**Kick-off: sprung, steerable drive wheel for automated guided vehicles**

Builders of small and medium AGVs ask our dealers for a complete wheel that drives, steers, brakes and follows the floor. Each would otherwise develop its own. We plan 400 a year at a factory cost of at most €3,000.

**Duty**
- 1,000 kg on the wheel, with up to 3,000 N along and 2,000 N across the direction of travel at the floor.
- Traction: 48 V, 39 A, 1,500 W. Peaks are 300 N m at the wheel and 280 N m about the steering axis.
- At least 55 m/min. Steering at least 120° either way, at 90°/s or more, also with the vehicle standing.
- At least 8 mm of wheel travel. At full load and continuous torque it must follow floors 2 mm high or low. The wheel must stay captive when the vehicle is lifted.
- Braking on loss of power, as ISO 3691-4 expects, with at least 2,000 N at the tread.
- 7,500 hours at full load and speed before overhaul, tyre excepted, in dusty halls.

**Fit**
- The vehicle offers a flat face with eight M8 screws on a 190 mm circle, and a 150 mm opening inside it for cables. It supplies 48 V, 24 V and the motor drives.
- At most 310 mm from floor to mounting face with the wheel unloaded. Everything turns within a 460 mm circle.
- Only the wheel itself comes within 20 mm of the floor. At most 50 kg.

**Dealers** fit and repair these with ordinary tools, and want wear parts with catalogue numbers.

**Our means:** turning, milling, grinding, gear cutting, welding and assembly in house. Suppliers cast, forge, press, extrude, mould plastics and rubber, cut sheet, wind springs, heat-treat and plate.

# The design

**What reaches the frame**

The floor pushes up with 9,810 N. Peak traction adds 3,000 N at the tread, about 264 mm below the steering bearing: 790 N m of tilt. The side load adds 530 N m, so together they make about 950 N m. Height, tilt and the cable opening settle the layout.

**A motor that lies down**

A motor standing over the wheel needs 200 mm of wheel, 9 mm of travel and 126 mm of motor with encoder: 335 mm before any gears. The limit is 310 mm, so the motor lies on the axle line.

A gearless hub motor loses too. Torque follows rotor volume, and 30 times the servo's 62 × 52 mm rotor is over 400 mm long at 120 mm diameter.

I therefore use a bought 130 mm servo of 4.8 N m at 3,000 rpm, with the reduction inside the hub. A 200 mm tyre at 100 rpm gives 63 m/min, hence 30:1. In one planetary stage, a 17-tooth sun would need a 493-tooth ring. Two stages do it:

- First stage: 17, 34 and 85 teeth, module 1, ring standing, 6:1.
- Second stage: 18, 36 and 90 teeth, module 1.25, carrier standing, 5:1. Its ring teeth are cut in the hub.

Continuous wheel torque is 4.8 × 30 × 0.9 = 130 N m. The 300 N m peak asks 11.1 N m of the motor, 2.3 times its rating, or about 90 A.

The hub runs on two 100 × 125 × 13 mm bearings, 35 mm between centres. With continuous traction each carries 4.95 kN, so (18.3 / 4.95)³ million turns at 100 rpm is about 8,400 hours.

The brake belongs on the fast shaft, where 8 N m becomes 240 N m at the wheel. The shaft carries the first sun and passes through the second to a bought spring-applied brake on the far side from the motor.

**Turning a loaded wheel where it stands**

The tyre stands on the steering axis. Scrubbing takes roughly 0.7 × 9,810 N × 55 mm / 4 = 94 N m, a little more for the length of the contact.

A central kingpin would block the cables. In 25 mm of height, its two bearings would share the 790 N m as a couple of 32 kN. A slewing ring leaves a 100 mm bore. It has 44 balls of 10 mm on a 158 mm circle, in four-point contact. Load and tilt put about 1.1 kN on the worst ball.

The outer ring bolts to the vehicle and carries 108 teeth of module 2. A 27-tooth pinion walks round it, driven by a 400 W servo and a 40:1 gearbox under the turning plate:

- The whole ratio is 160, so 3,000 rpm gives 112.5°/s.
- Continuous torque is 1.27 × 160 × 0.85 = 170 N m.
- The 280 N m peak asks 72 N m of the gearbox, exactly its limit, so the vehicle's drive must be held to 16.5 A.
- The pinion is then pushed sideways with 280 / 0.108 / cos 20° = 2.76 kN, against 3.2 kN allowed.

An equal gear in acetal turns an absolute encoder. It makes three turns over ±135°, hence a multi-turn type.

**Nine millimetres of give**

Above the lifted tyre only 31 mm remain below the plate, too little for a spring. Two arms therefore hinge behind the wheel, and two shocks stand ahead of it. The axle is 136 mm from the hinge and the shocks act at about 267 mm, so they share half the wheel load.

Each spring has 7 mm wire, a 35 mm outside diameter and eight working coils: 139 N/mm, or 136 with chrome-silicon's shear modulus of 79.5 GPa, within the 5% reckoned with below. It is 107 mm long when free, and preloaded by 8 mm. Less the wheel group's own weight, 1,000 kg puts 2.43 kN on each. That takes 9.5 mm of the 18 mm stroke, or about 11.3 mm with continuous traction in the worse direction. About 3.4 mm of upward wheel travel remains. With 6 mm of preload it would be 2.4 mm, and springs 5% softer would use up the 0.4 mm left over a 2 mm bump. A 2 mm dip takes about 2.1 kN off the tyre, which keeps its grip: on the 7.7 kN left, continuous traction needs a friction of only 0.17.

At full stroke each spring bears 26 × 139 = 3.6 kN. That is about 750 MPa of torsion in the wire, before the coils' curvature is counted. The springs are therefore wound from chrome-silicon wire of at least 1,600 MPa, half of which is a usual static limit. Curvature makes it about 1,050 MPa inside the coils, so fatigue must be worked out before release, and the spring's wire or diameter changed if it falls short.

A screw and washer hold each shock together when the vehicle is lifted. A polyurethane buffer ends the stroke before the coils close.

**Carrying the hinge past the cables**

The hinge block is S355. Its nose runs forward under the plate's bridge and is screwed down on both sides of the slewing ring, so the hinge's moment doesn't bend the plate at one edge only. The fully lifted tyre clears it by over 7 mm. The plate is 10 mm S355. I estimate 110 to 135 MPa in it at peak loads, still to be measured.

The arms are 28 mm thick 6061-T6. In steel the pair would weigh about 3.5 kg more. Their 148 mm bosses stay 26 mm above the floor.

Six cables rise through two windows beside the bridge, which keeps them off the tyre, and on through the ring's bore. Anchors under the plate hold four of them; ties on the gearbox and at a window hold the steering motor's two. The free length above takes up the steering's twist.

**Making four hundred**

At this volume I avoid casting tools for single pieces. A casting tool for the arms at, say, €20,000 would add €50 to each unit in the first year. They are milled from plate instead, and one shape turned over serves both sides.

Shafts, rings and supports are turned. External gears are hobbed and internal ones broached. That asks for open ends on the ring teeth, so the hub and first ring gear are plain through-bores there. Bearing seats that must agree are ground in one holding.

The tyre is polyurethane cured onto a grooved, knurled rim. A worn one is turned off and the hub covered again.

Motors, gearbox, brake, encoder, the reducer's bearings, lined bushes and shaft seals are bought, most with catalogue numbers for the dealers. The traction motor is ordered with a special shaft that has a splined bore.

**Closing it up, and opening it again**

The balls enter the slewing ring through a plugged hole. The hub, gears and supports are built up along the axle. Carrier and support slide into the bearings by hand, so no press force passes through the balls. Arms, adapter, motor and brake follow, then oil up to a level hole 12 mm below the axle.

Frame and wheel group meet last, at one hinge pin and two shocks. The same joints release the wheel group for repair, once its three cables are drawn out. The hinge and shock eyes have PTFE-lined bushes and need no grease. The slewing ring's nipple is reached through the vehicle's opening.

**Check against the brief**

- 1,000 kg with side and traction loads: to be tested, the plate first.
- 48 V, 1,500 W: met; 4.8 N m at 3,000 rpm is 1,508 W.
- Peak torques: 300 N m needs a drive that gives 90 A, and a motor allowed 11.1 N m, which its order doesn't state yet. 280 N m isn't shown, with no margin in the gearbox: 72 × 4 × 0.97 is 279 N m, at an assumed efficiency. It has to be measured together with the current limit; a shortfall needs a stronger gearbox.
- Speed: met, 63 m/min against 55.
- Steering: met, ±135° against 120° and 112.5°/s against 90°/s, also standing, with 170 N m against 94 N m of scrubbing. Protection against turning further is missed, and holds up the release: the model has no hard stop or limit switch, so a control fault could wind up the cables. Limit switches just past ±135° must open the vehicle's stop circuit without the controller's help, so that both motors lose their supply and the brake closes. Their cam on the outer ring, their place on the plate, which has only 5 mm of room under the ring, and their cable have to be worked out; how far the steering then runs on, and whether the cables have slack for it, is to be tested.
- Travel: met, 9.2 mm against 8. The 2 mm floor error is met at continuous torque by calculation: about 1.4 mm is spare, of which springs 5% softer would use 0.5 mm. At peak traction little more than 2 mm remains before the buffers. There is no oil damping. The springs' fatigue life is to be tested.
- Captive wheel: met; each M6 stop screw bears about 1.2 kN, or 60 MPa.
- Braking: met by calculation, 2,400 N against 2,000, applied by springs.
- 7,500 hours: wheel bearings about 8,400 by calculation; gears and other bearings to be tested. Full side load raises the worse wheel bearing to over 10 kN, so much hard cornering shortens its life: little more than 1% of the time at that load brings it below 7,500 hours. Vehicle builders must be asked for their share; a higher one needs larger bearings.
- Dust: seals and a band round the brake; to be tested.
- Mounting face and cable opening: met, eight M8 on 190 mm, and a 100 mm bore within the 150 mm opening.
- Height: met, 280 mm of 310. Turning circle: met, about 412 mm of 460, set by the motor's end. Floor clearance: met, 26 mm against 20 with a new, unloaded tyre; 6 mm of wear and flattening uses up the margin, so the dealers' instructions must set a wear limit.
- Mass: estimated at 40 to 44 kg, under 50 kg; to be weighed.
- Dealer repair: hexagon keys, spanners, pliers and circlip pliers separate the main groups. Taking out the hub also needs a puller, as the arms are pressed onto their cross rod; re-covering a tyre is factory work.
- Catalogue wear parts: met for bought ones, open for our own until they are listed. The reducer's bearings, bushes, shaft seals and brake have their makers' numbers; the tyre, gears, slewing ring, springs and buffers are our own, and get numbers in a spare-parts list that goes to the dealers with the first wheels. It offers the tyre as a ready-covered hub with its bearings, seals and planets inside, because the second bearing is pressed in behind the planets.
- €3,000: not costed; quotes and our own hours must be added up before release. Bought units, the shared arm shape and the absence of casting tools serve it.

design.py (build123d, millimetres) builds the pieces and their assembly, and ends with product, the parts list, where each made piece names the folder of its shop programs. Its other words: bodies: what moves as one, the first standing still; joins: how the copies of a body hold; joints: a tree, each at 0 in the pose drawn; stops: copies that meet at the end of a range; loops: pins that close a linkage; couples: gears, screws, belts and cables; springs: their two ends; cables: drawn only; order: each copy with the way it comes from, and how far; show: about six seconds of the product at work; stands: false if it is held, hung or bolted down; mounted: what a wall, door or bench holds; planet: wheels on a carrier; part_of: the larger machine; carries: the load of its use; yearly: how many are made in a year; spec: the ratings, loads, sizes and flows of such a product; drives: what moves each axis; unit: two parts of one bought reducer or screw. Part 1 of 3:

FILE: design.py
"""Sprung, steerable AGV drive wheel, 48 V, 39 A, 1500 W. The shocks are at -x, the brake at -y, the traction motor at +y."""
import math

from build123d import *


# ---- Shop standards
EDGE, LEAD = 0.5, 1  # broken edge, lead-in chamfer
PRESS_FIT, RUNNING_FIT, PILOT_FIT, SPIGOT_FIT = 0.02, 0.04, 0.04, 0.1  # on the diameter
BEARING_FIT = {12: 0.01, 30: 0.015, 42: -0.01, 100: -0.02, 125: 0.02}  # the ring that turns under the load is tight (k5, m5, N7), the other slides (g6, H6)
PITCH = {4: 0.7, 5: 0.8, 6: 1, 8: 1.25, 10: 1.5}
CLEARANCE = {4: 4.5, 5: 5.5, 6: 6.6, 8: 9}
COUNTERBORE = {4: 8, 5: 9.5, 6: 11, 8: 14}
CAP_HEAD = {4: (7, 3), 5: (8.5, 4), 6: (10, 5), 8: (13, 6)}  # ISO 4762: head, key
SUNK_HEAD = {5: (11.2, 3), 8: (17.92, 5)}  # ISO 10642: head, key
TAP_DRILL = {4: 3.3, 5: 4.2, 6: 5, 8: 6.8}
DRILL_POINT = 140
PRESSURE_ANGLE, RING_ADDENDUM = 20, 0.8  # inner teeth are shortened to clear the planets' roots
DOWEL_D, DOWEL_L = 6, 16
DOWEL_TIGHT, DOWEL_SLIP = DOWEL_D - PRESS_FIT, DOWEL_D + PRESS_FIT
CLIP_T, CLIP_SLOT = 1, 1.1  # DIN 471, 10 and 12
SEAM = 0.6  # where the castings of a motor meet

# ---- Main heights
PLATE_TOP, PLATE_T = 250, 10
PLATE_UNDER = PLATE_TOP - PLATE_T
RING_Z, RING_H = 255, 25  # underside and height of the toothed ring

# ---- Slewing ring
STEER_MODULE, RING_TEETH, PINION_TEETH, STEER_FACE, STEER_BACKLASH = 2, 108, 27, 20, 0.08
RING_TIP = STEER_MODULE * (RING_TEETH + 2)
RING_COLLAR, RING_MOUTH, RING_MOUTH_DEEP = 208, 152, 7.5
RING_BORE, RING_LEDGE, RING_LEDGE_T, RING_SEAL_SEAT = 161, 149, 1, 164
CHASSIS_PCD, CHASSIS_BOLTS, CHASSIS_M, CHASSIS_THREAD = 190, 8, 8, 10
RACE_PCD, RACE_Z, BALL_D, BALLS = 158, 264, 10, 44  # 7 mm of steel stay between the track and the screws' counterbores
BALL_SPACER_D, BALL_SPACER_L, BALL_SPACER_WEB = 7, 3.4, 1.2  # a nylon cup between each two balls
RACE_R, RACE_SHIFT = 5.2, 0.13  # gothic arch: each ball bears at 45 degrees on four flanks
SLEW_SEAL_T, SLEW_SEAL_GRIP, SLEW_SEAL_LIP = 2.5, 0.4, 1  # oversize and lip preload on the diameter
INNER_SEAT = 1.5  # pilot recess in the plate
INNER_Z, INNER_TOP = PLATE_TOP - INNER_SEAT, 275
INNER_NECK, CABLE_BORE = 139, 100
INNER_OD, INNER_SHOULDER = 155, 271  # it goes into the outer ring from below
INNER_PCD, INNER_BOLTS, INNER_M, INNER_SINK, INNER_SCREW_L = 120, 8, 8, 9.5, 25
PLUG_D, PLUG_PIN_D, PLUG_PIN_L, PLUG_PIN_M = 11.5, 6, 20, 4  # the balls go in behind this plug
PLUG_ANGLE = -90  # square to the plane in which driving and braking tilt the ring
NIPPLE_D, NIPPLE_L, NIPPLE_HEAD, NIPPLE_SINK, NIPPLE_SINK_D = 5, 5.5, 6.5, 1.5, 7  # DIN 3405 funnel nipple, driven in flush
GREASE_WAY, NIPPLE_HOLE_DEEP = 3, 12  # from the nipple to the bottom of the track, where no ball bears

# ---- Plate
PLATE_W, PLATE_FRONT_R, PLATE_REAR_R = 260, 80, 30
BRIDGE_W, WINDOW_R = 58, 6  # the bridge keeps the cables off the tyre
GEAR_CENTRES = STEER_MODULE * (RING_TEETH + PINION_TEETH) / 2
PINION_ANGLE, FEEDBACK_ANGLE = -45, 45
BAR_SCREW_Y, BAR_M, BAR_SINK, BAR_SCREW_L = (-45, -15, 15, 45), 6, 6.3, 16
BLOCK_SCREWS = [(x, y) for x in (88, 116) for y in (-16, 16)]
KNEE_SCREWS, NOSE_SCREWS = ([(x, y) for y in (-10, 10)] for x in (64, -64))  # under the inner ring
BLOCK_DOWELS = [(102, -18), (102, 18)]
BLOCK_M, BLOCK_SCREW_L = 8, 25

# ---- Steering drive: 60 mm planetary gearbox and 60 mm servo
PINION_TIP = STEER_MODULE * (PINION_TEETH + 2)
PINION_RECESS, PINION_RECESS_DEEP = 31, 6
PINION_HUB, PINION_HUB_H = 28, 4
CAP_D, CAP_TOP_D, CAP_H, CAP_M, CAP_SCREW_L = 19, 14, 7, 5, 16
GEARBOX_RATIO, GEARBOX_D, GEARBOX_FLANGE_H, GEARBOX_CASE_H, GEARBOX_FOOT_H = 40, 60, 11, 22, 12
GEARBOX_PILOT, GEARBOX_PILOT_H, GEARBOX_PCD, GEARBOX_M, GEARBOX_SINK, GEARBOX_SCREW_L = 40, 9, 52, 5, 5, 12  # the pilot carries the upper output bearing through the plate
GEARBOX_SHAFT_L, GEARBOX_COLLAR = 28.5, 20
GEARBOX_SHAFT, GEARBOX_SPLINE = 16, (0.8, 18, 30)  # DIN 5480 16 x 0.8 x 30 x 18: module, teeth, pressure angle
GEARBOX_H = GEARBOX_FLANGE_H + GEARBOX_CASE_H + GEARBOX_FOOT_H
SERVO_W, SERVO_L, SERVO_FLANGE_T, SERVO_CAP_L, SERVO_NOTCH = 60, 76, 7, 14, 11
SERVO_PILOT, SERVO_PILOT_H, SERVO_PCD, SERVO_M, SERVO_SCREW_L, SERVO_SHAFT, SERVO_SHAFT_L = 50, 3, 70, 4, 16, 14, 25
SERVO_KEY, SERVO_KEY_L = (5, 3, 2.3), 16  # DIN 6885: width, depth in the shaft, depth in the hub
SERVO_SOCKET, SERVO_SOCKET_Y = (8, 18, 16), (-10, 10)

# ---- Steering feedback: 58 mm multi-turn encoder, clamping flange
FEEDBACK_RECESS, FEEDBACK_RECESS_DEEP = 29, 8
ENCODER_D, ENCODER_L, ENCODER_PILOT, ENCODER_PILOT_H, ENCODER_PCD, ENCODER_M, ENCODER_SCREW_L, ENCODER_SINK = 58, 40, 36, 10, 48, 4, 12, 4.5
ENCODER_SHAFT, ENCODER_SHAFT_L, ENCODER_FLAT, ENCODER_GROOVE = 10, 30, 9, 9.6

# ---- Swing arms
ARM_IN, ARM_T, ARM_REACH, ARM_BOSS, ARM_NOSE, ARM_TAPER, ARM_BLEND = 29, 28, 136, 148, 38, 12, 20
ARM_OUT = ARM_IN + ARM_T
ARM_BORE, ARM_PCD, ARM_BOLTS, ARM_M, ARM_SINK, ARM_SCREW_L = 106, 120, 6, 6, 6.2, 14
ARM_POCKET = 136  # centres each arm on its flange
PIVOT_X, PIVOT_Z, PIVOT_D = ARM_REACH, 105, 20
PIVOT_CLIP = (19, 1.2, 1.3)  # DIN 471 20: groove, ring, slot
PIVOT_END = ARM_OUT + 5
LOCK_M, LOCK_SCREW_L, LOCK_FLAT, LOCK_FLAT_W = 6, 10, 1, 10  # a set screw in each arm's tail bears on a flat of the pin
BUSH_OD, BUSH_L, BUSH_FLANGE, BUSH_FLANGE_T = 23, 21.5, 30, 1.5
END_PLAY = 0.2  # a side, at the hinge and the shocks' eyes
BLOCK_W = 2 * (ARM_IN - BUSH_FLANGE_T - END_PLAY)
BLOCK_KNEE, BLOCK_REAR, BLOCK_HEAD, BLOCK_EYE, BLOCK_BLEND = 72, 126, 26, 38, 12
BLOCK_FRONT, BLOCK_NOSE_T = -76, 20  # its nose runs under the bridge, and takes the hinge's moment to both sides of the slewing ring
BLOCK_WAIST, BLOCK_WAIST_Z = 104, 172

# ---- Shocks
BAR_X, BAR_W, BAR_END, BAR_COLLAR = -113, 26, 58, 22
EYE_Z = PLATE_UNDER - BAR_W / 2
ROD_D, ROD_SEAT, SPACER_L, SPACER_D = 20, 16, 7, 20
ROD_FIT, JOURNAL_R = 0.03, 0.8  # the rod is pressed into both arms; radius at the root of each journal
EYE_D, EYE_BORE, EYE_W, EYE_BUSH_L = 14, 16, 28, 25  # journal and bush
EYE_IN = ARM_OUT + SPACER_L
SHOCK_Y = EYE_IN + END_PLAY + EYE_W / 2
EYE_OUT = SHOCK_Y + EYE_W / 2 + END_PLAY
STUD_M, STUD_END, STUD_RELIEF, STUD_RELIEF_W = 10, 108, 7.7, 2.65
WASHER_T, NUT_H, SPLIT_HOLE, SPLIT_Y = 2, 8.4, 2.5, 104.2  # each nut draws its washer onto the journal's shoulder with 15 N m, and is pinned
SHOCK_L, SHOCK_STROKE = 134, 18  # between the eyes, extended; as far as the buffer
SLEEVE_HEAD, SLEEVE_TOP, SLEEVE_NECK, SLEEVE_COLLAR, SLEEVE_SEAT = 31, 10, 14, 34, 21
SPRING_GUIDE, SLEEVE_GUIDE_L, SLEEVE_TUBE, SLEEVE_L = 20, 6, 17, 72
SLEEVE_BORE, SLEEVE_LIP, PLUNGER_D, STOP_M, STOP_SCREW_L, STOP_WASHER_T = 13, 42, 10, 6, 16, 1.6  # the screw is long enough to draw the spring to its preload
BUFFER_D, BUFFER_BORE, BUFFER_H = 17, 9.5, 8
FOOT_D, FOOT_HALF, FOOT_FLATS = 32, 14, 25
SPRING_OD, SPRING_WIRE, SPRING_COILS = 35, 7, 8
SPRING_FREE = 107  # 8 mm of preload: 1000 kg on the wheel take 9.5 mm of the stroke, with rated traction 11.3, with peak traction 13.7
SPRING_FITTED = SHOCK_L - SLEEVE_SEAT - FOOT_HALF

# ---- Wheel; heights are measured along the axle from the middle of the tread
WHEEL_D, TYRE_W, TYRE_R, HUB_D = 200, 55, 2, 160
HUB_NOSE, HUB_END, HUB_RELIEF, HUB_TEETH_HALF = 134, 35, 119, 10
RIM_GROOVES, RIM_GROOVE_W, RIM_GROOVE_DEEP = (-20, -8, 8, 20), 3, 1.5  # they key the tyre sideways, and the knurl between them round the rim
WHEEL_BEARING, WHEEL_BEARING_Z = (100, 125, 13), 11  # 61820
WHEEL_SEAL, WHEEL_SEAL_Z = (105, 125, 10), 24.5
FLANGE_D, FLANGE_IN, FLANGE_OUT = ARM_POCKET - SPIGOT_FIT, 36, 45
BRAKE_SEAT = 77

# ---- Second planetary stage: the carrier stands, the ring turns the wheel
SLOW_MODULE, SLOW_SUN, SLOW_PLANET, SLOW_RING, BACKLASH, PLANETS = 1.25, 18, 36, 90, 0.05, 3
SLOW_ORBIT = SLOW_MODULE * (SLOW_SUN + SLOW_PLANET) / 2
SLOW_FACE, THRUST_T, CAGE_HALF = 18, 1, 10.2
SLOW_NEEDLE, SLOW_PIN_L = (16, 22, 16, 2), 50  # HK1616
POST_OD, POST_ID, POST_GAP, POST_R, POST_PCD, POST_M, POST_SINK, POST_SCREW_L = 96, 36, 51, 2, 70, 8, 8.5, 25
SUN_BORE, SPLINE_D, SPLINE_BORE, SPLINE_PLAY = 12.6, 23, 21.25, 0.06
SUN_FROM, SUN_STEP, SUN_TO = -10.1, 20, 38.9
SUN_WASHER, SUN_RECESS = 26, 26.2  # AS1226, in a recess at each end of the sun

# ---- First planetary stage: the ring stands, the carrier turns the second sun
FAST_MODULE, FAST_SUN, FAST_PLANET, FAST_RING = 1, 17, 34, 85
FAST_ORBIT = FAST_MODULE * (FAST_SUN + FAST_PLANET) / 2
SPIDER_BEARING, SPIDER_BEARING_Z, SPIDER_D, SPIDER_SHOULDER, SPIDER_FROM, SPIDER_TO = (30, 42, 7), 20, 66, 33, 29, 40  # 61806
CAVITY_D, CAVITY_Z, CAVITY_THROAT = 86, 27, 39
FAST_RING_Z, FAST_RING_W, FAST_RING_PCD, FAST_RING_BOLTS, FAST_RING_M, FAST_RING_SCREW_L = 40, 13, 97, 6, 4, 35
FAST_RING_L, FAST_RING_SOCKET, FAST_RING_BODY, GEAR_FIT = 16, 90, ARM_BORE - 1, 0.02  # the support centres the ring, and the ring the adapter; the arm touches neither
FAST_Z, FAST_FACE, FAST_NEEDLE = 41.1, 11, (10, 14, 10, 1.5)  # HK1010
FAST_PIN_STUB, FAST_PIN_STUB_L, FAST_PIN_L, FAST_PIN_HEAD, FAST_PIN_HEAD_T = 8, 10, 12.2, 16, 2

# ---- Fast shaft, from the motor through both suns to the brake
SHAFT_D, SHAFT_BRAKE_END, SHAFT_MOTOR_END, SHAFT_SUN_FROM, SHAFT_SUN_TO, SHAFT_GROOVE = 12, -112, 69, 40.1, 55.5, 11.5
INPUT_SPLINE_D, INPUT_SPLINE_BORE, INPUT_SPLINE_PLAY = 17.5, 16, 0.15  # loose in the motor's shaft, so that the first sun floats between its planets
SHAFT_BEARING, SHAFT_SEAL = (12, 28, 8), (12, 22, 7)  # 6001-2RS
BRAKE_BEARING_Z, SHAFT_THROAT, BEARING_THROAT = 62, 14, 24
BORE_CLIP = (29.4, 1.2, 1.3)  # DIN 472 28: groove, ring, slot
SHAFT_KEY, SHAFT_KEY_L, BRAKE_KEY_Z = (4, 2.5, 1.8), 16, -90  # DIN 6885

# ---- Traction motor: 130 mm servo flange
MOTOR_W, MOTOR_FACE, MOTOR_L, MOTOR_FLANGE_T, MOTOR_BELL_T, MOTOR_NOTCH, MOTOR_CORNER = 130, 76, 97, 12, 11, 27, 10
MOTOR_PILOT, MOTOR_PILOT_H, MOTOR_PCD, MOTOR_M, MOTOR_SCREW_L = 110, 5, 145, 8, 25
MOTOR_RIB, MOTOR_RIB_DEEP, MOTOR_RIB_AT = 2, 2.5, (10, 14.5, 19, 23.5, 28, 32.5)
MOTOR_CAP_W, MOTOR_CAP_L, MOTOR_CAP_FACE, MOTOR_CAP_STEP = 82, 29, 42, 62
POWER_GLAND_AT, SIGNAL_GLAND_AT = 79, 117  # from the motor's face
MOTOR_ROTOR, MOTOR_SPINDLE, MOTOR_SPINDLE_L = 62, 25, 19

# ---- Motor adapter and oil
ADAPTER_SEAT, ADAPTER_UNDER, ADAPTER_SPIGOT_L, ADAPTER_RECESS, ADAPTER_RECESS_TO = FAST_RING_Z + FAST_RING_L, ARM_OUT + 0.5, 2.5, 84, 57
ADAPTER_FLOOR, ADAPTER_SCREW_Z = MOTOR_FACE - MOTOR_PILOT_H - 0.5, 66
MOTOR_SEAL, MOTOR_SEAL_Z, MOTOR_SEAL_THROAT, WEEP_D = (MOTOR_SPINDLE, 40, 7), 62.5, 32, 3  # what passes the seal drips out at the weep hole
PORT_M, PORT_PITCH, PORT_THREAD, PORT_Z, PORT_WAY = 8, 1, 10, 64, 6
PORT_REACH, PORT_ASIDE = 37, 12  # from the axle; the level hole lies so far below it
PORT_ANGLES = {"level": 0, "drain": 90, "breather": 270}  # at the rear, below and on top
OIL_PLUG_L, OIL_PLUG_HEAD, OIL_PLUG_HEAD_T, OIL_RING = 8, 12, 3, (8.2, 11.5, 1)  # DIN 908 and DIN 7603
OIL_WAYS = [(0, -39.5), (0, 39.5)]  # through the support, for air above and oil below

# ---- Brake, 8 N m; heights from its seat
BRAKE_D, BRAKE_L, BRAKE_BORE, BRAKE_PCD, BRAKE_M, BRAKE_SINK, BRAKE_SCREW_L, BRAKE_TURN = 101, 46, 41, 90, 5, 6, 50, 38
BRAKE_PLATE_T, BRAKE_DISC, BRAKE_DISC_T, BRAKE_ARMATURE_T, BRAKE_GAP = 4, 77, 6, 5, 0.3
BRAKE_HUB, BRAKE_HUB_FROM, BRAKE_HUB_TO = 25, 3, 23
BRAKE_COVER_PCD, BRAKE_LUG_TURN = 54, -30
BAND_D, BAND_FROM, BAND_TO, BAND_SCREW_Z = 112, 1, 15, 11

# ---- Harness
POWER_CABLE, STEER_CABLE, SIGNAL_CABLE, THIN_CABLE = 12, 7, 6, 5
POWER_GLAND_H, SIGNAL_GLAND_H, ENCODER_GLAND_L = 20, 16, 10
TIE_W, TIE_T, TIE_HEAD = 3.6, 1.2, (5, 6.5, 6)
ANCHOR_L, ANCHOR_W, ANCHOR_H, ANCHOR_BAR, ANCHOR_REACH, ANCHOR_M, ANCHOR_SCREW_L = 22, 10, 3.8, 2.4, 11, 4, 10  # screw-on anchors for ties, under the plate
ANCHORS = [(-2, 100, POWER_CABLE, 1), (-22, 94, SIGNAL_CABLE, -1), (24, 76, THIN_CABLE, 1), (-16, -78, THIN_CABLE, -1)]  # x, y, cable, side of the screw
ANCHOR_HOLES = [(x + side * ANCHOR_REACH, y) for x, y, _, side in ANCHORS]
BUNDLE_D, BUNDLE_AT, BUNDLE_LEAN, GEARBOX_TIE_Z = 24, (12, 0, 294), 35, 213
WINDOW_BUNDLE_D, WINDOW_BUNDLE_AT, WINDOW_BUNDLE_LEAN = 13.5, (6, -44, 238), 42
COIL_R, COIL_Z, COIL_TIES = BRAKE_D / 2 + TIE_T + THIN_CABLE / 2 + 0.1, (21, 26), (118, 180)


def polar(radius, angle):
    return radius * math.cos(math.radians(angle)), radius * math.sin(math.radians(angle))


def ring_of(pcd, count, start=0):
    return [polar(pcd / 2, start + 360 * k / count) for k in range(count)]


def arm_tilt(shock_length):
    """How far the arms hang nose down when the shocks are so long."""
    run, rise, arm = PIVOT_X - BAR_X, EYE_Z - PIVOT_Z, 2 * ARM_REACH
    span = math.hypot(run, rise)
    return math.degrees(math.acos((arm**2 + span**2 - shock_length**2) / (2 * arm * span)) - math.atan2(rise, run))


TILT = arm_tilt(SHOCK_L)
TRAVEL = TILT - arm_tilt(SHOCK_L - SHOCK_STROKE)
PINION_AT, FEEDBACK_AT = polar(GEAR_CENTRES, PINION_ANGLE), polar(GEAR_CENTRES, FEEDBACK_ANGLE)
CHASSIS_HOLES = ring_of(CHASSIS_PCD, CHASSIS_BOLTS)
INNER_HOLES = ring_of(INNER_PCD, INNER_BOLTS, 180 / INNER_BOLTS)
PLUG_PIN_AT, PLUG_PIN_HOLE = polar(INNER_PCD / 2, PLUG_ANGLE), PLUG_PIN_D - 0.03
NIPPLE_AT = (-INNER_PCD / 2, 0)
BAR_HOLES = [(BAR_X, y) for y in BAR_SCREW_Y]
GEARBOX_HOLES, SERVO_HOLES, ENCODER_HOLES = ring_of(GEARBOX_PCD, 4), ring_of(SERVO_PCD, 4, 45), ring_of(ENCODER_PCD, 3, 45)  # a key reaches all past the ring
ARM_HOLES, ARM_DOWEL = ring_of(ARM_PCD, ARM_BOLTS, 30), (ARM_PCD / 2, 0)
PLANET_ANGLES = [360 * k / PLANETS for k in range(PLANETS)]
SLOW_PINS, FAST_PINS, POST_HOLES = ring_of(2 * SLOW_ORBIT, PLANETS), ring_of(2 * FAST_ORBIT, PLANETS), ring_of(POST_PCD, PLANETS, 180 / PLANETS)
FAST_RING_HOLES, MOTOR_HOLES, BRAKE_HOLES = ring_of(FAST_RING_PCD, FAST_RING_BOLTS, 30), ring_of(MOTOR_PCD, 4, 45), ring_of(BRAKE_PCD, 3, BRAKE_TURN)
CAP_THREAD, BAR_THREAD, BLOCK_THREAD, STOP_THREAD, POST_THREAD, FAST_RING_THREAD, BRAKE_THREAD = 12, 15, 18, 17, 19, 11, 12  # tapped depths
UP = (Align.CENTER, Align.CENTER, Align.MIN)
DOWN = (Align.CENTER, Align.CENTER, Align.MAX)


# ---- Sketches and features that several pieces share
def chamfered(corners):
    """The (radius, z) outline of a half section, from its corners (diameter, z) or (diameter, z, chamfer)."""
    spots, outline = [Vector(c[0] / 2, c[1]) for c in corners], []
    for k, corner in enumerate(corners):
        beside = (spots[k - 1], spots[(k + 1) % len(spots)])
        outline += [spots[k] + (p - spots[k]).normalized() * corner[2] for p in beside] if len(corner) > 2 else [spots[k]]
    return [(p.X, p.Y) for p in outline]


def half_section(corners):
    with BuildSketch(Plane.XZ) as section:
        with BuildLine():
            Polyline(*chamfered(corners), close=True)
        make_face()
    return section.sketch


def ring_section(bore, outside, low, high, edge=None):
    edge = (edge,) if edge else ()
    return [(bore, low, *edge), (outside, low, *edge), (outside, high, *edge), (bore, high, *edge)]


def gear_sketch(module, teeth, backlash, tip=None, root=None, angle=PRESSURE_ANGLE):
    """Involute spur gear with a tooth on +x."""
    pitch, alpha = module * teeth / 2, math.radians(angle)
    base, tip, root = pitch * math.cos(alpha), tip or pitch + module, root or pitch - 1.25 * module

    def half_tooth(radius):
        roll = math.acos(min(base / radius, 1))
        return math.degrees((math.pi * module / 2 - backlash) / (2 * pitch) + math.tan(alpha) - alpha - math.tan(roll) + roll)

    foot, step = max(base, root), 360 / teeth
    with BuildLine() as tooth:
        for side in (-1, 1):
            ThreePointArc(*[polar(r, side * half_tooth(r)) for r in (foot, (foot + tip) / 2, tip)])
            if foot > root:
                Line(polar(root, side * half_tooth(foot)), polar(foot, side * half_tooth(foot)))
        ThreePointArc(polar(tip, -half_tooth(tip)), (tip, 0), polar(tip, half_tooth(tip)))
        ThreePointArc(polar(root, half_tooth(foot)), polar(root, step / 2), polar(root, step - half_tooth(foot)))
    with BuildSketch() as gear:
        add(Face(Wire([edge.rotate(Axis.Z, k * step) for k in range(teeth) for edge in tooth.edges()])))
    return gear.sketch


def gaps_sketch(module, teeth, backlash):
    """What the hob takes from a blank."""
    with BuildSketch() as gaps:
        Circle(module * (teeth / 2 + 2))
        add(gear_sketch(module, teeth, backlash, tip=module * (teeth / 2 + 1.1)), mode=Mode.SUBTRACT)
    return gaps.sketch


def internal_gear_sketch(module, teeth):
    """The opening of a ring gear with a tooth on +x."""
    return gear_sketch(module, teeth, -BACKLASH, tip=module * (teeth / 2 + 1.25), root=module * (teeth / 2 - RING_ADDENDUM)).rotate(Axis.Z, 180 / teeth)


def spline_sketch():
    """The opening that takes the second sun's shortened teeth."""
    return gear_sketch(SLOW_MODULE, SLOW_SUN, BACKLASH - SPLINE_PLAY, tip=SPLINE_D / 2 + 0.2, root=SPLINE_BORE / 2)


def gearbox_spline_sketch(hub):
    """The steering gearbox's shaft, or the opening in the hub that takes it; they centre on their flanks."""
    module, teeth, angle = GEARBOX_SPLINE
    thicker = (GEARBOX_SHAFT - module * (teeth + 1.1)) * math.tan(math.radians(angle))
    play, tip, root = (RUNNING_FIT, 0.05, -1) if hub else (0, -0.1, -1.15)
    return gear_sketch(module, teeth, -thicker - play, GEARBOX_SHAFT / 2 + tip * module, GEARBOX_SHAFT / 2 + root * module, angle)


def drilled_depth(size, thread):
    return thread + 3 * PITCH[size]


def blind_hole(diameter, depth, thread=None, thread_depth=0):
    """A drilled hole from z = 0 downward with its point, and its thread at the major diameter."""
    point = diameter / 2 / math.tan(math.radians(DRILL_POINT / 2))
    mouth = [(thread, -thread_depth), (thread, 0)] if thread else []
    with BuildPart() as hole:
        revolve(half_section([(0, 0), (0, -depth - point), (diameter, -depth), (diameter, -thread_depth), *mouth]), Axis.Z)
    return hole.part


def tapped_hole(size, thread):
    return blind_hole(TAP_DRILL[size], drilled_depth(size, thread), size, thread)


def reamer_pilot(diameter):
    return round(2 * diameter) / 2 - (0.2 if diameter < 13 else 0.5)


def reamed_hole(diameter, depth):
    return blind_hole(reamer_pilot(diameter), depth + 1, diameter, depth)


def at_height(spots, z):
    return [(x, y, z) for x, y in spots]


def about(centre, spots):
    return [(centre[0] + x, centre[1] + y) for x, y in spots]


# ---- Slewing ring
LEDGE_Z = RING_Z + RING_H - RING_MOUTH_DEEP
OUTER_RING = [(RING_SEAL_SEAT, RING_Z, EDGE), (RING_TIP, RING_Z, EDGE), (RING_TIP, RING_Z + STEER_FACE, EDGE), (RING_COLLAR, RING_Z + STEER_FACE), (RING_COLLAR, RING_Z + RING_H, EDGE),
              (RING_MOUTH, RING_Z + RING_H, EDGE), (RING_MOUTH, LEDGE_Z), (RING_LEDGE, LEDGE_Z), (RING_LEDGE, LEDGE_Z - RING_LEDGE_T), (RING_BORE, LEDGE_Z - RING_LEDGE_T),
              (RING_BORE, RING_Z + SLEW_SEAL_T), (RING_SEAL_SEAT, RING_Z + SLEW_SEAL_T)]
OUTER_RING = [(d, z - RACE_Z, *c) for d, z, *c in OUTER_RING]  # both rings have their origin in the plane of the balls
INNER_LOW, INNER_STEP, INNER_HIGH = (z - RACE_Z for z in (INNER_Z, INNER_SHOULDER, INNER_TOP))
INNER_RING = [(CABLE_BORE, INNER_LOW, LEAD), (INNER_OD, INNER_LOW, EDGE), (INNER_OD, INNER_STEP, EDGE), (INNER_NECK, INNER_STEP), (INNER_NECK, INNER_HIGH, EDGE), (CABLE_BORE, INNER_HIGH, LEAD)]
PLUG_FROM, PLUG_TO, PLUG_TRACK = CABLE_BORE / 2, INNER_OD / 2 - 0.3, RACE_PCD / 2 - 0.15  # its track is relieved, and carries no load
PLUG = [(0, PLUG_FROM), (PLUG_D - RUNNING_FIT, PLUG_FROM, EDGE), (PLUG_D - RUNNING_FIT, PLUG_TO, EDGE), (0, PLUG_TO)]


def race_section():
    """The room for the balls between both rings."""
    with BuildSketch(Plane.XZ) as race:
        with Locations((RACE_PCD / 2, 0)):
            Circle(BALL_D)
        for x, z in ((1, 1), (1, -1), (-1, 1), (-1, -1)):
            with Locations((RACE_PCD / 2 + x * RACE_SHIFT, z * RACE_SHIFT)):
                Circle(RACE_R, mode=Mode.INTERSECT)
    return race.sketch


def make_outer_ring():
    with BuildPart() as ring:
        revolve(half_section(OUTER_RING), Axis.Z)
        revolve(race_section(), Axis.Z, mode=Mode.SUBTRACT)
        with Locations(*at_height(CHASSIS_HOLES, RING_Z + RING_H - RACE_Z)):
            add(tapped_hole(CHASSIS_M, CHASSIS_THREAD), mode=Mode.SUBTRACT)
        extrude(gaps_sketch(STEER_MODULE, RING_TEETH, STEER_BACKLASH), RING_H, both=True, mode=Mode.SUBTRACT)
    return ring.part


def make_inner_ring():
    with BuildPart() as ring:
        revolve(half_section(INNER_RING), Axis.Z)
        revolve(race_section(), Axis.Z, mode=Mode.SUBTRACT)
        with Locations(*at_height(INNER_HOLES, INNER_HIGH)):
            CounterBoreHole(CLEARANCE[INNER_M] / 2, COUNTERBORE[INNER_M] / 2, INNER_SINK)
        with Locations((*NIPPLE_AT, INNER_HIGH)):
            Hole(NIPPLE_SINK_D / 2, NIPPLE_SINK)
            add(reamed_hole(NIPPLE_D, NIPPLE_HOLE_DEEP), mode=Mode.SUBTRACT)
        with Locations(Location((-INNER_OD / 2, 0, 0), (0, -90, 0))):
            add(blind_hole(GREASE_WAY, (INNER_OD - INNER_PCD) / 2), mode=Mode.SUBTRACT)
        with BuildSketch(Plane.YZ.rotated((0, 0, PLUG_ANGLE))):  # filling hole
            Circle(PLUG_D / 2)
        extrude(amount=INNER_OD, mode=Mode.SUBTRACT)
        with Locations((*PLUG_PIN_AT, 0)):  # from the underside, where the plate shuts the pin in
            Cylinder(PLUG_PIN_HOLE / 2, -INNER_LOW, align=DOWN, mode=Mode.SUBTRACT)
    return ring.part


def make_filling_plug():
    with BuildPart() as plug:
        revolve(half_section(PLUG), Axis.Z)
        with Locations(Plane.YZ * Pos(0, INNER_PCD / 2)):
            Hole(PLUG_PIN_D / 2)
        with BuildSketch(Plane.XZ):
            with Locations((0, PLUG_TRACK)):
                Circle(RACE_R)
        extrude(amount=PLUG_D, both=True, mode=Mode.SUBTRACT)
    return plug.part


# ---- Steered frame
def plate_sketch():
    with BuildSketch() as outline:
        Rectangle(PLATE_W, PLATE_W)
        front, rear = outline.vertices().group_by(Axis.X)
        fillet(front, PLATE_FRONT_R)
        fillet(outline.vertices().group_by(Axis.X)[-1], PLATE_REAR_R)
    return outline.sketch


def windows_sketch():
    with BuildSketch() as windows:
        Circle(CABLE_BORE / 2 + 4)  # a little wider than the ring's bore
        Rectangle(PLATE_W, BRIDGE_W, mode=Mode.SUBTRACT)
        fillet(windows.vertices(), WINDOW_R)
    return windows.sketch


def make_plate():
    """The top face is z = 0."""
    with BuildPart() as plate:
        extrude(plate_sketch(), -PLATE_T)
        chamfer(plate.edges().filter_by(Plane.XY), EDGE)
        extrude(windows_sketch(), -PLATE_T, mode=Mode.SUBTRACT)
        Cylinder((INNER_OD + PILOT_FIT) / 2, INNER_SEAT, align=DOWN, mode=Mode.SUBTRACT)
        chamfer([edge for edge in plate.edges().filter_by(Plane.XY) if edge.center().length < INNER_PCD / 2 and edge.length < INNER_OD], LEAD)  # cables pass here
        with Locations(*INNER_HOLES):
            Hole(INNER_M / 2)
        with Locations(*ANCHOR_HOLES):
            Hole(ANCHOR_M / 2)
        with Locations(*BAR_HOLES):
            CounterBoreHole(CLEARANCE[BAR_M] / 2, COUNTERBORE[BAR_M] / 2, BAR_SINK)
        with Locations(*BLOCK_SCREWS, *at_height(KNEE_SCREWS + NOSE_SCREWS, -INNER_SEAT)):
            CounterSinkHole(CLEARANCE[BLOCK_M] / 2, SUNK_HEAD[BLOCK_M][0] / 2, counter_sink_angle=90)
        with Locations(*BLOCK_DOWELS):
            Hole(DOWEL_SLIP / 2)
        with Locations(PINION_AT):
            Hole(GEARBOX_PILOT / 2)
        with Locations(*about(PINION_AT, GEARBOX_HOLES)):
            CounterBoreHole(CLEARANCE[GEARBOX_M] / 2, COUNTERBORE[GEARBOX_M] / 2, GEARBOX_SINK)
        with Locations(FEEDBACK_AT):
            Hole(ENCODER_PILOT / 2)
        with Locations(*about(FEEDBACK_AT, ENCODER_HOLES)):
            CounterBoreHole(CLEARANCE[ENCODER_M] / 2, COUNTERBORE[ENCODER_M] / 2, ENCODER_SINK)
    return plate.part


def block_sketch():
    """Side view of the hinge block; the origin is the pivot."""
    top, eye = PLATE_UNDER - PIVOT_Z, BLOCK_EYE / 2
    front, rear, waist = BLOCK_FRONT - PIVOT_X, BLOCK_REAR - PIVOT_X, (BLOCK_WAIST - PIVOT_X, BLOCK_WAIST_Z - PIVOT_Z)

    def touching(point, side):
        return polar(eye, math.degrees(math.atan2(point[1], point[0]) + side * math.acos(eye / math.hypot(*point))))

    with BuildSketch() as side:
        with BuildLine():
            Polyline(touching(waist, 1), waist, (BLOCK_KNEE - PIVOT_X, top - BLOCK_HEAD), (front, top - BLOCK_NOSE_T), (front, top), (rear, top), touching((rear, top), -1))
            ThreePointArc(touching((rear, top), -1), (0, -eye), touching(waist, 1))
        make_face()
        fillet(side.vertices().filter_by_position(Axis.Y, eye, top - 1), BLOCK_BLEND)
    return side.sketch


def on_block(spots):
    return [(x - PIVOT_X, y) for x, y in spots]


def make_hinge_block():
    """The pivot is the y axis."""
    with BuildPart() as block:
        with BuildSketch(Plane.XZ):
            add(block_sketch())
        extrude(amount=BLOCK_W / 2, both=True)
        with Locations(Plane.XZ.offset(BLOCK_W / 2), Plane.XZ.reverse().offset(BLOCK_W / 2)):
            CounterSinkHole(BUSH_OD / 2, BUSH_OD / 2 + EDGE, counter_sink_angle=90)
        with Locations(*at_height(on_block(BLOCK_SCREWS + KNEE_SCREWS), PLATE_UNDER - PIVOT_Z)):
            add(tapped_hole(BLOCK_M, BLOCK_THREAD), mode=Mode.SUBTRACT)
        with Locations(*on_block(NOSE_SCREWS)):
            Hole(BLOCK_M / 2)
        with Locations(*at_height(on_block(BLOCK_DOWELS), PLATE_UNDER - PIVOT_Z)):
            add(reamed_hole(DOWEL_TIGHT, DOWEL_L / 2), mode=Mode.SUBTRACT)
    return block.part


PIVOT_PIN_D = PIVOT_D - RUNNING_FIT
HINGE_PIN = [(0, -PIVOT_END), (PIVOT_PIN_D, -PIVOT_END, LEAD), (PIVOT_PIN_D, PIVOT_END, LEAD), (0, PIVOT_END)]
PIVOT_GROOVE_Z, LOCK_Z, LOCK_X = ARM_OUT + END_PLAY, ARM_IN + ARM_T / 2, PIVOT_D / 2 - LOCK_FLAT


def make_hinge_pin():
    groove, _, slot = PIVOT_CLIP
    with BuildPart() as pin:
        revolve(half_section(HINGE_PIN), Axis.Z)
        for low in (PIVOT_GROOVE_Z, -PIVOT_GROOVE_Z - slot):
            revolve(half_section(ring_section(groove, PIVOT_D, low, low + slot)), Axis.Z, mode=Mode.SUBTRACT)
        with Locations((LOCK_X, 0, -LOCK_Z), (LOCK_X, 0, LOCK_Z)):
            Box(PIVOT_D, PIVOT_D, LOCK_FLAT_W, align=(Align.MIN, Align.CENTER, Align.CENTER), mode=Mode.SUBTRACT)
    return pin.part


# ---- Steering gears; the origin is the underside of the teeth
PINION_FLOOR = STEER_FACE - PINION_RECESS_DEEP
PINION_PILOT = GEARBOX_SHAFT - 2 * GEARBOX_SPLINE[0] - 0.4  # as turned, for the broach
PINION = [(PINION_PILOT, -PINION_HUB_H, 1.5), (PINION_HUB, -PINION_HUB_H, EDGE), (PINION_HUB, 0), (PINION_TIP, 0, EDGE), (PINION_TIP, STEER_FACE, EDGE),
          (PINION_RECESS, STEER_FACE, EDGE), (PINION_RECESS, PINION_FLOOR), (PINION_PILOT, PINION_FLOOR)]
CAP_SINK = (SUNK_HEAD[CAP_M][0] - CLEARANCE[CAP_M]) / 2
PINION_CAP = [(CLEARANCE[CAP_M], 0), (CAP_D, 0), (CAP_D, CAP_H, (CAP_D - CAP_TOP_D) / 2), (CLEARANCE[CAP_M], CAP_H, CAP_SINK)]
FEEDBACK_FLOOR = STEER_FACE - FEEDBACK_RECESS_DEEP
FEEDBACK_GEAR = [(ENCODER_FLAT - 1.2, 0), (PINION_TIP, 0, EDGE), (PINION_TIP, STEER_FACE, EDGE), (FEEDBACK_RECESS, STEER_FACE, EDGE), (FEEDBACK_RECESS, FEEDBACK_FLOOR), (ENCODER_FLAT - 1.2, FEEDBACK_FLOOR)]


def make_pinion():
    with BuildPart() as pinion:
        revolve(half_section(PINION), Axis.Z)
        extrude(gearbox_spline_sketch(hub=True), PINION_FLOOR, both=True, mode=Mode.SUBTRACT)
        extrude(gaps_sketch(STEER_MODULE, PINION_TEETH, STEER_BACKLASH), STEER_FACE, mode=Mode.SUBTRACT)
    return pinion.part


def make_pinion_cap():
    with BuildPart() as cap:
        revolve(half_section(PINION_CAP), Axis.Z)
    return cap.part


def flatted_sketch():
    """A close fit on the encoder's shaft, with its flat toward +x."""
    with BuildSketch() as bore:
        Circle((ENCODER_SHAFT + PILOT_FIT) / 2)
        with Locations((ENCODER_FLAT + (PILOT_FIT - ENCODER_SHAFT) / 2, 0)):
            Rectangle(ENCODER_SHAFT, ENCODER_SHAFT, align=(Align.MIN, Align.CENTER), mode=Mode.SUBTRACT)
    return bore.sketch


def make_feedback_gear():
    with BuildPart() as gear:
        revolve(half_section(FEEDBACK_GEAR), Axis.Z)
        extrude(flatted_sketch(), FEEDBACK_FLOOR, mode=Mode.SUBTRACT)
        extrude(gaps_sketch(STEER_MODULE, PINION_TEETH, STEER_BACKLASH), STEER_FACE, mode=Mode.SUBTRACT)
    return gear.part


# ---- Suspension
def arm_sketch():
    nose = polar(ARM_NOSE / 2, 90 - ARM_TAPER)
    tip = (ARM_REACH + nose[0], nose[1])
    waist = tip[1] + tip[0] * math.tan(math.radians(ARM_TAPER))
    with BuildSketch() as outline:
        Polygon((tip[0], -tip[1]), tip, (0, waist), (-tip[0], tip[1]), (-tip[0], -tip[1]), (0, -waist), align=None)
        with Locations((-ARM_REACH, 0), (ARM_REACH, 0)):
            Circle(ARM_NOSE / 2)
        Circle(ARM_BOSS / 2)
        fillet([v for v in outline.vertices() if abs(v.X) < ARM_BOSS / 2 and abs(v.Y) > 1], ARM_BLEND)
    return outline.sketch


ARM_POCKET_DEEP = FLANGE_OUT - ARM_IN
ARM_DOWEL_DEEP = DOWEL_L - (FLANGE_OUT - FLANGE_IN) + 1


def make_swing_arm():
    """The inner face is z = 0. Turned over about x, it serves on the other side."""
    with BuildPart() as arm:
        extrude(arm_sketch(), ARM_T)
        for x, bore in ((-ARM_REACH, ROD_SEAT), (0, ARM_BORE), (ARM_REACH, PIVOT_D)):
            with Locations((x, 0)):
                Hole(bore / 2)
        Cylinder(ARM_POCKET / 2, ARM_POCKET_DEEP, align=UP, mode=Mode.SUBTRACT)
        chamfer(arm.edges().group_by(Axis.Z)[0] + arm.edges().group_by(Axis.Z)[-1], EDGE)
        with Locations(*at_height(ARM_HOLES, ARM_T)):
            CounterBoreHole(CLEARANCE[ARM_M] / 2, COUNTERBORE[ARM_M] / 2, ARM_SINK)
        with Locations(Location((*ARM_DOWEL, ARM_POCKET_DEEP), (180, 0, 0))):
            add(reamed_hole(DOWEL_SLIP, ARM_DOWEL_DEEP), mode=Mode.SUBTRACT)
        with BuildSketch(Plane.YZ.offset(ARM_REACH)):  # for the hinge pin's set screw
            with Locations((0, ARM_T / 2)):
                Circle(LOCK_M / 2)
        extrude(amount=ARM_NOSE, mode=Mode.SUBTRACT)
    return arm.part


def with_studs(middle):
    """The section of a bar that ends, both ways, in a journal for a shock's eye and an M10 stud."""
    journal = EYE_D - RUNNING_FIT
    half = [*middle, (journal, middle[-1][1]), (journal, EYE_OUT, 0.3), (STUD_M, EYE_OUT), (STUD_M, STUD_END, LEAD), (0, STUD_END)]
    return [*[(d, -z, *c) for d, z, *c in reversed(half)], *half]


STUD_RELIEFS = (EYE_OUT, -EYE_OUT - STUD_RELIEF_W)
ROD_STEP = EYE_IN - END_PLAY  # the thicker part runs on through the spacer, so that the journal overhangs no more than the bar's
CROSS_ROD = with_studs([(ROD_D, ARM_IN - END_PLAY / 2, 0.3), (ROD_SEAT + ROD_FIT, ARM_IN - END_PLAY / 2), (ROD_SEAT + ROD_FIT, ARM_OUT - LEAD), (ROD_SEAT - PILOT_FIT, ARM_OUT), (ROD_SEAT - PILOT_FIT, ROD_STEP, 0.15)])
SHOCK_BAR = with_studs([(BAR_W * 1.5, BAR_END), (BAR_COLLAR, BAR_END), (BAR_COLLAR, EYE_IN, EDGE)])
SPACER = ring_section(ROD_SEAT, SPACER_D, 0, SPACER_L, 0.3)


def journal_roots(part, step):
    return [edge for edge in part.edges().filter_by(GeomType.CIRCLE) if edge.radius < EYE_D / 2 and math.isclose(abs(edge.arc_center.Z), step)]


def make_cross_rod():
    with BuildPart() as rod:
        revolve(half_section(CROSS_ROD), Axis.Z)
        fillet(journal_roots(rod, ROD_STEP), JOURNAL_R)
        for low in STUD_RELIEFS:
            revolve(half_section(ring_section(STUD_RELIEF, EYE_D, low, low + STUD_RELIEF_W)), Axis.Z, mode=Mode.SUBTRACT)
        with Locations(Plane.YZ * Pos(0, SPLIT_Y), Plane.YZ * Pos(0, -SPLIT_Y)):
            Hole(SPLIT_HOLE / 2)
    return rod.part


def make_shock_bar():
    """Square bar along z; its +y face lies against the plate."""
    with BuildPart() as bar:
        Box(BAR_W, BAR_W, 2 * STUD_END)
        revolve(half_section(SHOCK_BAR), Axis.Z, mode=Mode.INTERSECT)
        fillet(journal_roots(bar, EYE_IN), JOURNAL_R)
        for low in STUD_RELIEFS:
            revolve(half_section(ring_section(STUD_RELIEF, EYE_D, low, low + STUD_RELIEF_W)), Axis.Z, mode=Mode.SUBTRACT)
        with Locations(*[Location((0, BAR_W / 2, y), (-90, 0, 0)) for y in BAR_SCREW_Y]):
            add(tapped_hole(BAR_M, BAR_THREAD), mode=Mode.SUBTRACT)
        with Locations(Plane.XZ * Pos(0, SPLIT_Y), Plane.XZ * Pos(0, -SPLIT_Y)):
            Hole(SPLIT_HOLE / 2)
    return bar.part


def make_spacer():
    with BuildPart() as spacer:
        revolve(half_section(SPACER), Axis.Z)
    return spacer.part


SLEEVE = [(PLUNGER_D, -SLEEVE_L, 0.3), (SLEEVE_TUBE, -SLEEVE_L, EDGE), (SLEEVE_TUBE, -SLEEVE_SEAT - SLEEVE_GUIDE_L), (SPRING_GUIDE, -SLEEVE_SEAT - SLEEVE_GUIDE_L, EDGE), (SPRING_GUIDE, -SLEEVE_SEAT),
          (SLEEVE_COLLAR, -SLEEVE_SEAT, EDGE), (SLEEVE_COLLAR, -SLEEVE_NECK, EDGE), (SLEEVE_HEAD, -SLEEVE_NECK), (SLEEVE_HEAD, SLEEVE_TOP, 2), (SLEEVE_BORE, SLEEVE_TOP), (SLEEVE_BORE, -SLEEVE_LIP), (PLUNGER_D, -SLEEVE_LIP)]
BUMP_Z, PLUNGER_TOP = SHOCK_L - SLEEVE_L - SHOCK_STROKE - BUFFER_H, SHOCK_L - SLEEVE_LIP
PLUNGER = [(0, -FOOT_HALF), (FOOT_D, -FOOT_HALF, LEAD), (FOOT_D, FOOT_HALF, EDGE), (SPRING_GUIDE, FOOT_HALF), (SPRING_GUIDE, BUMP_Z, EDGE),
           (PLUNGER_D - 2 * RUNNING_FIT, BUMP_Z), (PLUNGER_D - 2 * RUNNING_FIT, PLUNGER_TOP, 0.3), (0, PLUNGER_TOP)]


def make_shock_sleeve():
    """The upper half of a shock; its eye is the y axis."""
    with BuildPart() as sleeve:
        revolve(half_section(SLEEVE), Axis.Z)
        with Locations(*[(0, side * EYE_W, -SLEEVE_NECK) for side in (-1, 1)]):
            Box(SLEEVE_COLLAR, EYE_W, SLEEVE_NECK + SLEEVE_TOP, align=UP, mode=Mode.SUBTRACT)
        with Locations(Plane.XZ):
            Hole(EYE_BORE / 2)
    return sleeve.part


def make_shock_plunger():
    """The lower half of a shock; its eye is the y axis."""
    with BuildPart() as plunger:
        revolve(half_section(PLUNGER), Axis.Z)
        with Locations(*[(0, side * EYE_W, FOOT_FLATS - FOOT_HALF) for side in (-1, 1)]):
            Box(FOOT_D, EYE_W, 2 * FOOT_HALF, align=DOWN, mode=Mode.SUBTRACT)
        with Locations(Plane.XZ):
            Hole(EYE_BORE / 2)
        with Locations((0, 0, PLUNGER_TOP)):
            add(tapped_hole(STOP_M, STOP_THREAD), mode=Mode.SUBTRACT)
    return plunger.part


def make_buffer():
    """Grips the plunger's rod, and takes the sleeve's end before the coils close"""
    with BuildPart() as buffer:
        revolve(half_section(ring_section(BUFFER_BORE, BUFFER_D, 0, BUFFER_H)), Axis.Z)
    return buffer.part


def make_spring():
    with BuildPart() as spring:
        revolve(half_section(ring_section(SPRING_OD - 2 * SPRING_WIRE, SPRING_OD, 0, SPRING_FITTED)), Axis.Z)
    return spring.part


# ---- Wheel and reducer: z runs along the axle from the middle of the tread
HUB_BORE = WHEEL_BEARING[1] - BEARING_FIT[WHEEL_BEARING[1]]
HUB_PILOT = SLOW_MODULE * (SLOW_RING - 2 * RING_ADDENDUM) - 0.4  # as turned, for the broach
HUB_HALF = [(HUB_D, TYRE_W / 2), (HUB_NOSE, TYRE_W / 2), (HUB_NOSE, HUB_END, EDGE), (HUB_BORE, HUB_END, LEAD), (HUB_BORE, WHEEL_BEARING_Z),
            (HUB_RELIEF, WHEEL_BEARING_Z), (HUB_RELIEF, HUB_TEETH_HALF), (HUB_PILOT, HUB_TEETH_HALF)]
HUB = [*[(d, -z, *c) for d, z, *c in reversed(HUB_HALF)], *HUB_HALF]
RIM_KEYS = [ring_section(HUB_D - 2 * RIM_GROOVE_DEEP, HUB_D, z - RIM_GROOVE_W / 2, z + RIM_GROOVE_W / 2) for z in RIM_GROOVES]


def make_hub():
    with BuildPart() as hub:
        revolve(half_section(HUB), Axis.Z)
        for key in RIM_KEYS:
            revolve(half_section(key), Axis.Z, mode=Mode.SUBTRACT)
        extrude(internal_gear_sketch(SLOW_MODULE, SLOW_RING), HUB_TEETH_HALF, both=True, mode=Mode.SUBTRACT)
    return hub.part


def make_tyre():
    with BuildPart() as tyre:
        revolve(half_section(ring_section(HUB_D, WHEEL_D, -TYRE_W / 2, TYRE_W / 2)), Axis.Z)
        fillet(tyre.edges().filter_by(GeomType.CIRCLE).group_by(SortBy.RADIUS)[-1], TYRE_R)
        for key in RIM_KEYS:
            revolve(half_section(key), Axis.Z)
    return tyre.part


JOURNAL, SEAL_LAND = WHEEL_BEARING[0] + BEARING_FIT[WHEEL_BEARING[0]], WHEEL_SEAL[0]
WHEEL_BEARING_OUT = WHEEL_BEARING_Z + WHEEL_BEARING[2] + END_PLAY / 2  # the inner rings float between the journals' shoulders
SUPPORT_OUTSIDE = [(JOURNAL, CAGE_HALF, EDGE), (JOURNAL, WHEEL_BEARING_OUT), (SEAL_LAND, WHEEL_BEARING_OUT, LEAD), (SEAL_LAND, FLANGE_IN), (FLANGE_D, FLANGE_IN, EDGE), (FLANGE_D, FLANGE_OUT, EDGE)]
SHAFT_SEAL_Z = BRAKE_BEARING_Z - 2 - SHAFT_SEAL[2]
BRAKE_CLIP_Z = BRAKE_BEARING_Z + SHAFT_BEARING[2]
CARRIER = [(SHAFT_THROAT, -CAGE_HALF), (POST_OD + 0.5, -CAGE_HALF), (POST_OD + 0.5, CAGE_HALF), *SUPPORT_OUTSIDE, (ARM_BORE - SPIGOT_FIT, FLANGE_OUT), (ARM_BORE - SPIGOT_FIT, BRAKE_SEAT, LEAD),
           (SHAFT_BEARING[1], BRAKE_SEAT, LEAD), (SHAFT_BEARING[1], BRAKE_BEARING_Z), (BEARING_THROAT, BRAKE_BEARING_Z), (BEARING_THROAT, BRAKE_BEARING_Z - 1), (SHAFT_SEAL[1], BRAKE_BEARING_Z - 1, EDGE),
           (SHAFT_SEAL[1], SHAFT_SEAL_Z), (SHAFT_THROAT, SHAFT_SEAL_Z)]
SLOW_PIN_DEEP = SLOW_PIN_L / 2 - CAGE_HALF


def posts_sketch():
    """The three posts that pass between the second stage's planets."""
    with BuildSketch() as posts:
        Circle(POST_OD / 2)
        Circle(POST_ID / 2, mode=Mode.SUBTRACT)
        with Locations(*SLOW_PINS):
            Circle(POST_GAP / 2, mode=Mode.SUBTRACT)
        fillet(posts.vertices(), POST_R)
    return posts.sketch

def make_carrier():
    """The brake-side support, which is also the second stage's standing carrier; +z points to the brake."""
    groove, _, slot = BORE_CLIP
    with BuildPart() as carrier:
        revolve(half_section(CARRIER), Axis.Z)
        revolve(half_section(ring_section(SHAFT_THROAT, groove, BRAKE_CLIP_Z, BRAKE_CLIP_Z + slot)), Axis.Z, mode=Mode.SUBTRACT)
        with BuildSketch():
            Circle(FLANGE_D / 2)
            add(posts_sketch(), mode=Mode.SUBTRACT)
        extrude(amount=CAGE_HALF, both=True, mode=Mode.SUBTRACT)
        Cylinder(SUN_RECESS / 2, CAGE_HALF + THRUST_T, align=UP, mode=Mode.SUBTRACT)
        with Locations(*[Location(p, (180, 0, 0)) for p in at_height(SLOW_PINS, CAGE_HALF)]):
            add(reamed_hole(SLOW_NEEDLE[0] - PRESS_FIT, SLOW_PIN_DEEP), mode=Mode.SUBTRACT)
        with Locations(*[Location(p, (180, 0, 0)) for p in at_height(POST_HOLES, -CAGE_HALF)]):
            add(tapped_hole(POST_M, POST_THREAD), mode=Mode.SUBTRACT)
        with Locations(*ARM_HOLES):
            Hole(ARM_M / 2)
        with Locations(ARM_DOWEL):
            Hole(DOWEL_TIGHT / 2)
        with Locations(*at_height(BRAKE_HOLES, BRAKE_SEAT)):
            add(tapped_hole(BRAKE_M, BRAKE_THREAD), mode=Mode.SUBTRACT)
    return carrier.part


SPIDER_BORE, SLOW_PIN_SLIP = SPIDER_BEARING[1] - BEARING_FIT[SPIDER_BEARING[1]], SLOW_NEEDLE[0] + PRESS_FIT
SUPPORT = [(CAVITY_THROAT, CAGE_HALF, EDGE), *SUPPORT_OUTSIDE, (ARM_BORE, FLANGE_OUT, EDGE), (ARM_BORE, FAST_RING_Z), (CAVITY_D, FAST_RING_Z, EDGE), (CAVITY_D, CAVITY_Z),
           (SPIDER_BORE, CAVITY_Z, EDGE), (SPIDER_BORE, SPIDER_BEARING_Z), (CAVITY_THROAT, SPIDER_BEARING_Z)]


def make_support():
    """The motor-side support, which houses the first stage"""
    with BuildPart() as support:
        revolve(half_section(SUPPORT), Axis.Z)
        with Locations(*[Location(p, (180, 0, 0)) for p in at_height(SLOW_PINS, CAGE_HALF)]):
            CounterSinkHole(SLOW_PIN_SLIP / 2, SLOW_PIN_SLIP / 2 + LEAD, CAVITY_Z - CAGE_HALF, counter_sink_angle=90)
        with Locations(*OIL_WAYS):
            Hole(PORT_WAY / 2)
        with Locations(*at_height(POST_HOLES, CAVITY_Z)):
            CounterBoreHole(CLEARANCE[POST_M] / 2, COUNTERBORE[POST_M] / 2, POST_SINK)
        with Locations(*at_height(FAST_RING_HOLES, FAST_RING_Z)):
            add(tapped_hole(FAST_RING_M, FAST_RING_THREAD), mode=Mode.SUBTRACT)
        with Locations(*ARM_HOLES):
            Hole(ARM_M / 2)
        with Locations(ARM_DOWEL):
            Hole(DOWEL_TIGHT / 2)
    return support.part


FAST_RING_PILOT = FAST_MODULE * (FAST_RING - 2 * RING_ADDENDUM) - 0.4  # as turned, for the broach
FAST_RING_SPIGOT, FAST_RING_SPIGOT_L = ARM_BORE - GEAR_FIT, FLANGE_OUT - FAST_RING_Z
FAST_RING_BLANK = [(FAST_RING_PILOT, 0), (FAST_RING_SPIGOT, 0, EDGE), (FAST_RING_SPIGOT, FAST_RING_SPIGOT_L), (FAST_RING_BODY, FAST_RING_SPIGOT_L), (FAST_RING_BODY, FAST_RING_L, 0.3),
                   (FAST_RING_SOCKET, FAST_RING_L, 0.3), (FAST_RING_SOCKET, FAST_RING_W), (FAST_RING_PILOT, FAST_RING_W)]


def make_ring_gear():
    with BuildPart() as ring:
        revolve(half_section(FAST_RING_BLANK), Axis.Z)
        with Locations(*FAST_RING_HOLES):
            Hole(CLEARANCE[FAST_RING_M] / 2)
        extrude(internal_gear_sketch(FAST_MODULE, FAST_RING), FAST_RING_W, mode=Mode.SUBTRACT)
    return ring.part


SLOW_PLANET_BLANK = ring_section(SLOW_NEEDLE[1], SLOW_MODULE * (SLOW_PLANET + 2), 0, SLOW_FACE, EDGE)
FAST_PLANET_BLANK = ring_section(FAST_NEEDLE[1], FAST_MODULE * (FAST_PLANET + 2), 0, FAST_FACE, 0.3)
SLOW_SUN_TIP = SLOW_MODULE * (SLOW_SUN + 2)
SUN_BLANK = [(SUN_BORE, SUN_FROM, 0.3), (SLOW_SUN_TIP, SUN_FROM, EDGE), (SLOW_SUN_TIP, SUN_STEP), (SPLINE_D, SUN_STEP), (SPLINE_D, SUN_TO, EDGE), (SUN_BORE, SUN_TO, 0.3)]


def make_slow_planet():
    with BuildPart() as planet:
        revolve(half_section(SLOW_PLANET_BLANK), Axis.Z)
        extrude(gaps_sketch(SLOW_MODULE, SLOW_PLANET, BACKLASH), SLOW_FACE, mode=Mode.SUBTRACT)
    return planet.part


def make_fast_planet():
    with BuildPart() as planet:
        revolve(half_section(FAST_PLANET_BLANK), Axis.Z)
        extrude(gaps_sketch(FAST_MODULE, FAST_PLANET, BACKLASH), FAST_FACE, mode=Mode.SUBTRACT)
    return planet.part


def make_sun():
    """The second sun; its teeth run on, shortened, as the spline that the first carrier drives."""
    with BuildPart() as sun:
        revolve(half_section(SUN_BLANK), Axis.Z)
        extrude(gaps_sketch(SLOW_MODULE, SLOW_SUN, BACKLASH), SPIDER_TO, both=True, mode=Mode.SUBTRACT)
    return sun.part


SPIDER_SEAT = SPIDER_BEARING[0] + BEARING_FIT[SPIDER_BEARING[0]]
SPIDER_PILOT = SPLINE_BORE - 0.25  # as turned, for the broach
SPIDER = [(SPIDER_PILOT, SPIDER_BEARING_Z), (SPIDER_SEAT, SPIDER_BEARING_Z, EDGE), (SPIDER_SEAT, CAVITY_Z), (SPIDER_SHOULDER, CAVITY_Z),
          (SPIDER_SHOULDER, SPIDER_FROM), (SPIDER_D, SPIDER_FROM, EDGE), (SPIDER_D, SPIDER_TO, EDGE),
          (SUN_RECESS, SPIDER_TO), (SUN_RECESS, SPIDER_TO - THRUST_T), (SPIDER_PILOT, SPIDER_TO - THRUST_T)]


def make_spider():
    """The first stage's carrier."""
    with BuildPart() as spider:
        revolve(half_section(SPIDER), Axis.Z)
        with Locations(*FAST_PINS):
            Hole(FAST_PIN_STUB / 2)
        extrude(spline_sketch(), SPIDER_TO, mode=Mode.SUBTRACT)
    return spider.part


FAST_PIN = [(0, -FAST_PIN_STUB_L), (FAST_PIN_STUB + PRESS_FIT, -FAST_PIN_STUB_L, EDGE), (FAST_PIN_STUB + PRESS_FIT, 0), (FAST_NEEDLE[0], 0), (FAST_NEEDLE[0], FAST_PIN_L),
            (FAST_PIN_HEAD, FAST_PIN_L), (FAST_PIN_HEAD, FAST_PIN_L + FAST_PIN_HEAD_T, EDGE), (0, FAST_PIN_L + FAST_PIN_HEAD_T)]


def make_planet_pin():
    with BuildPart() as pin:
        revolve(half_section(FAST_PIN), Axis.Z)
    return pin.part
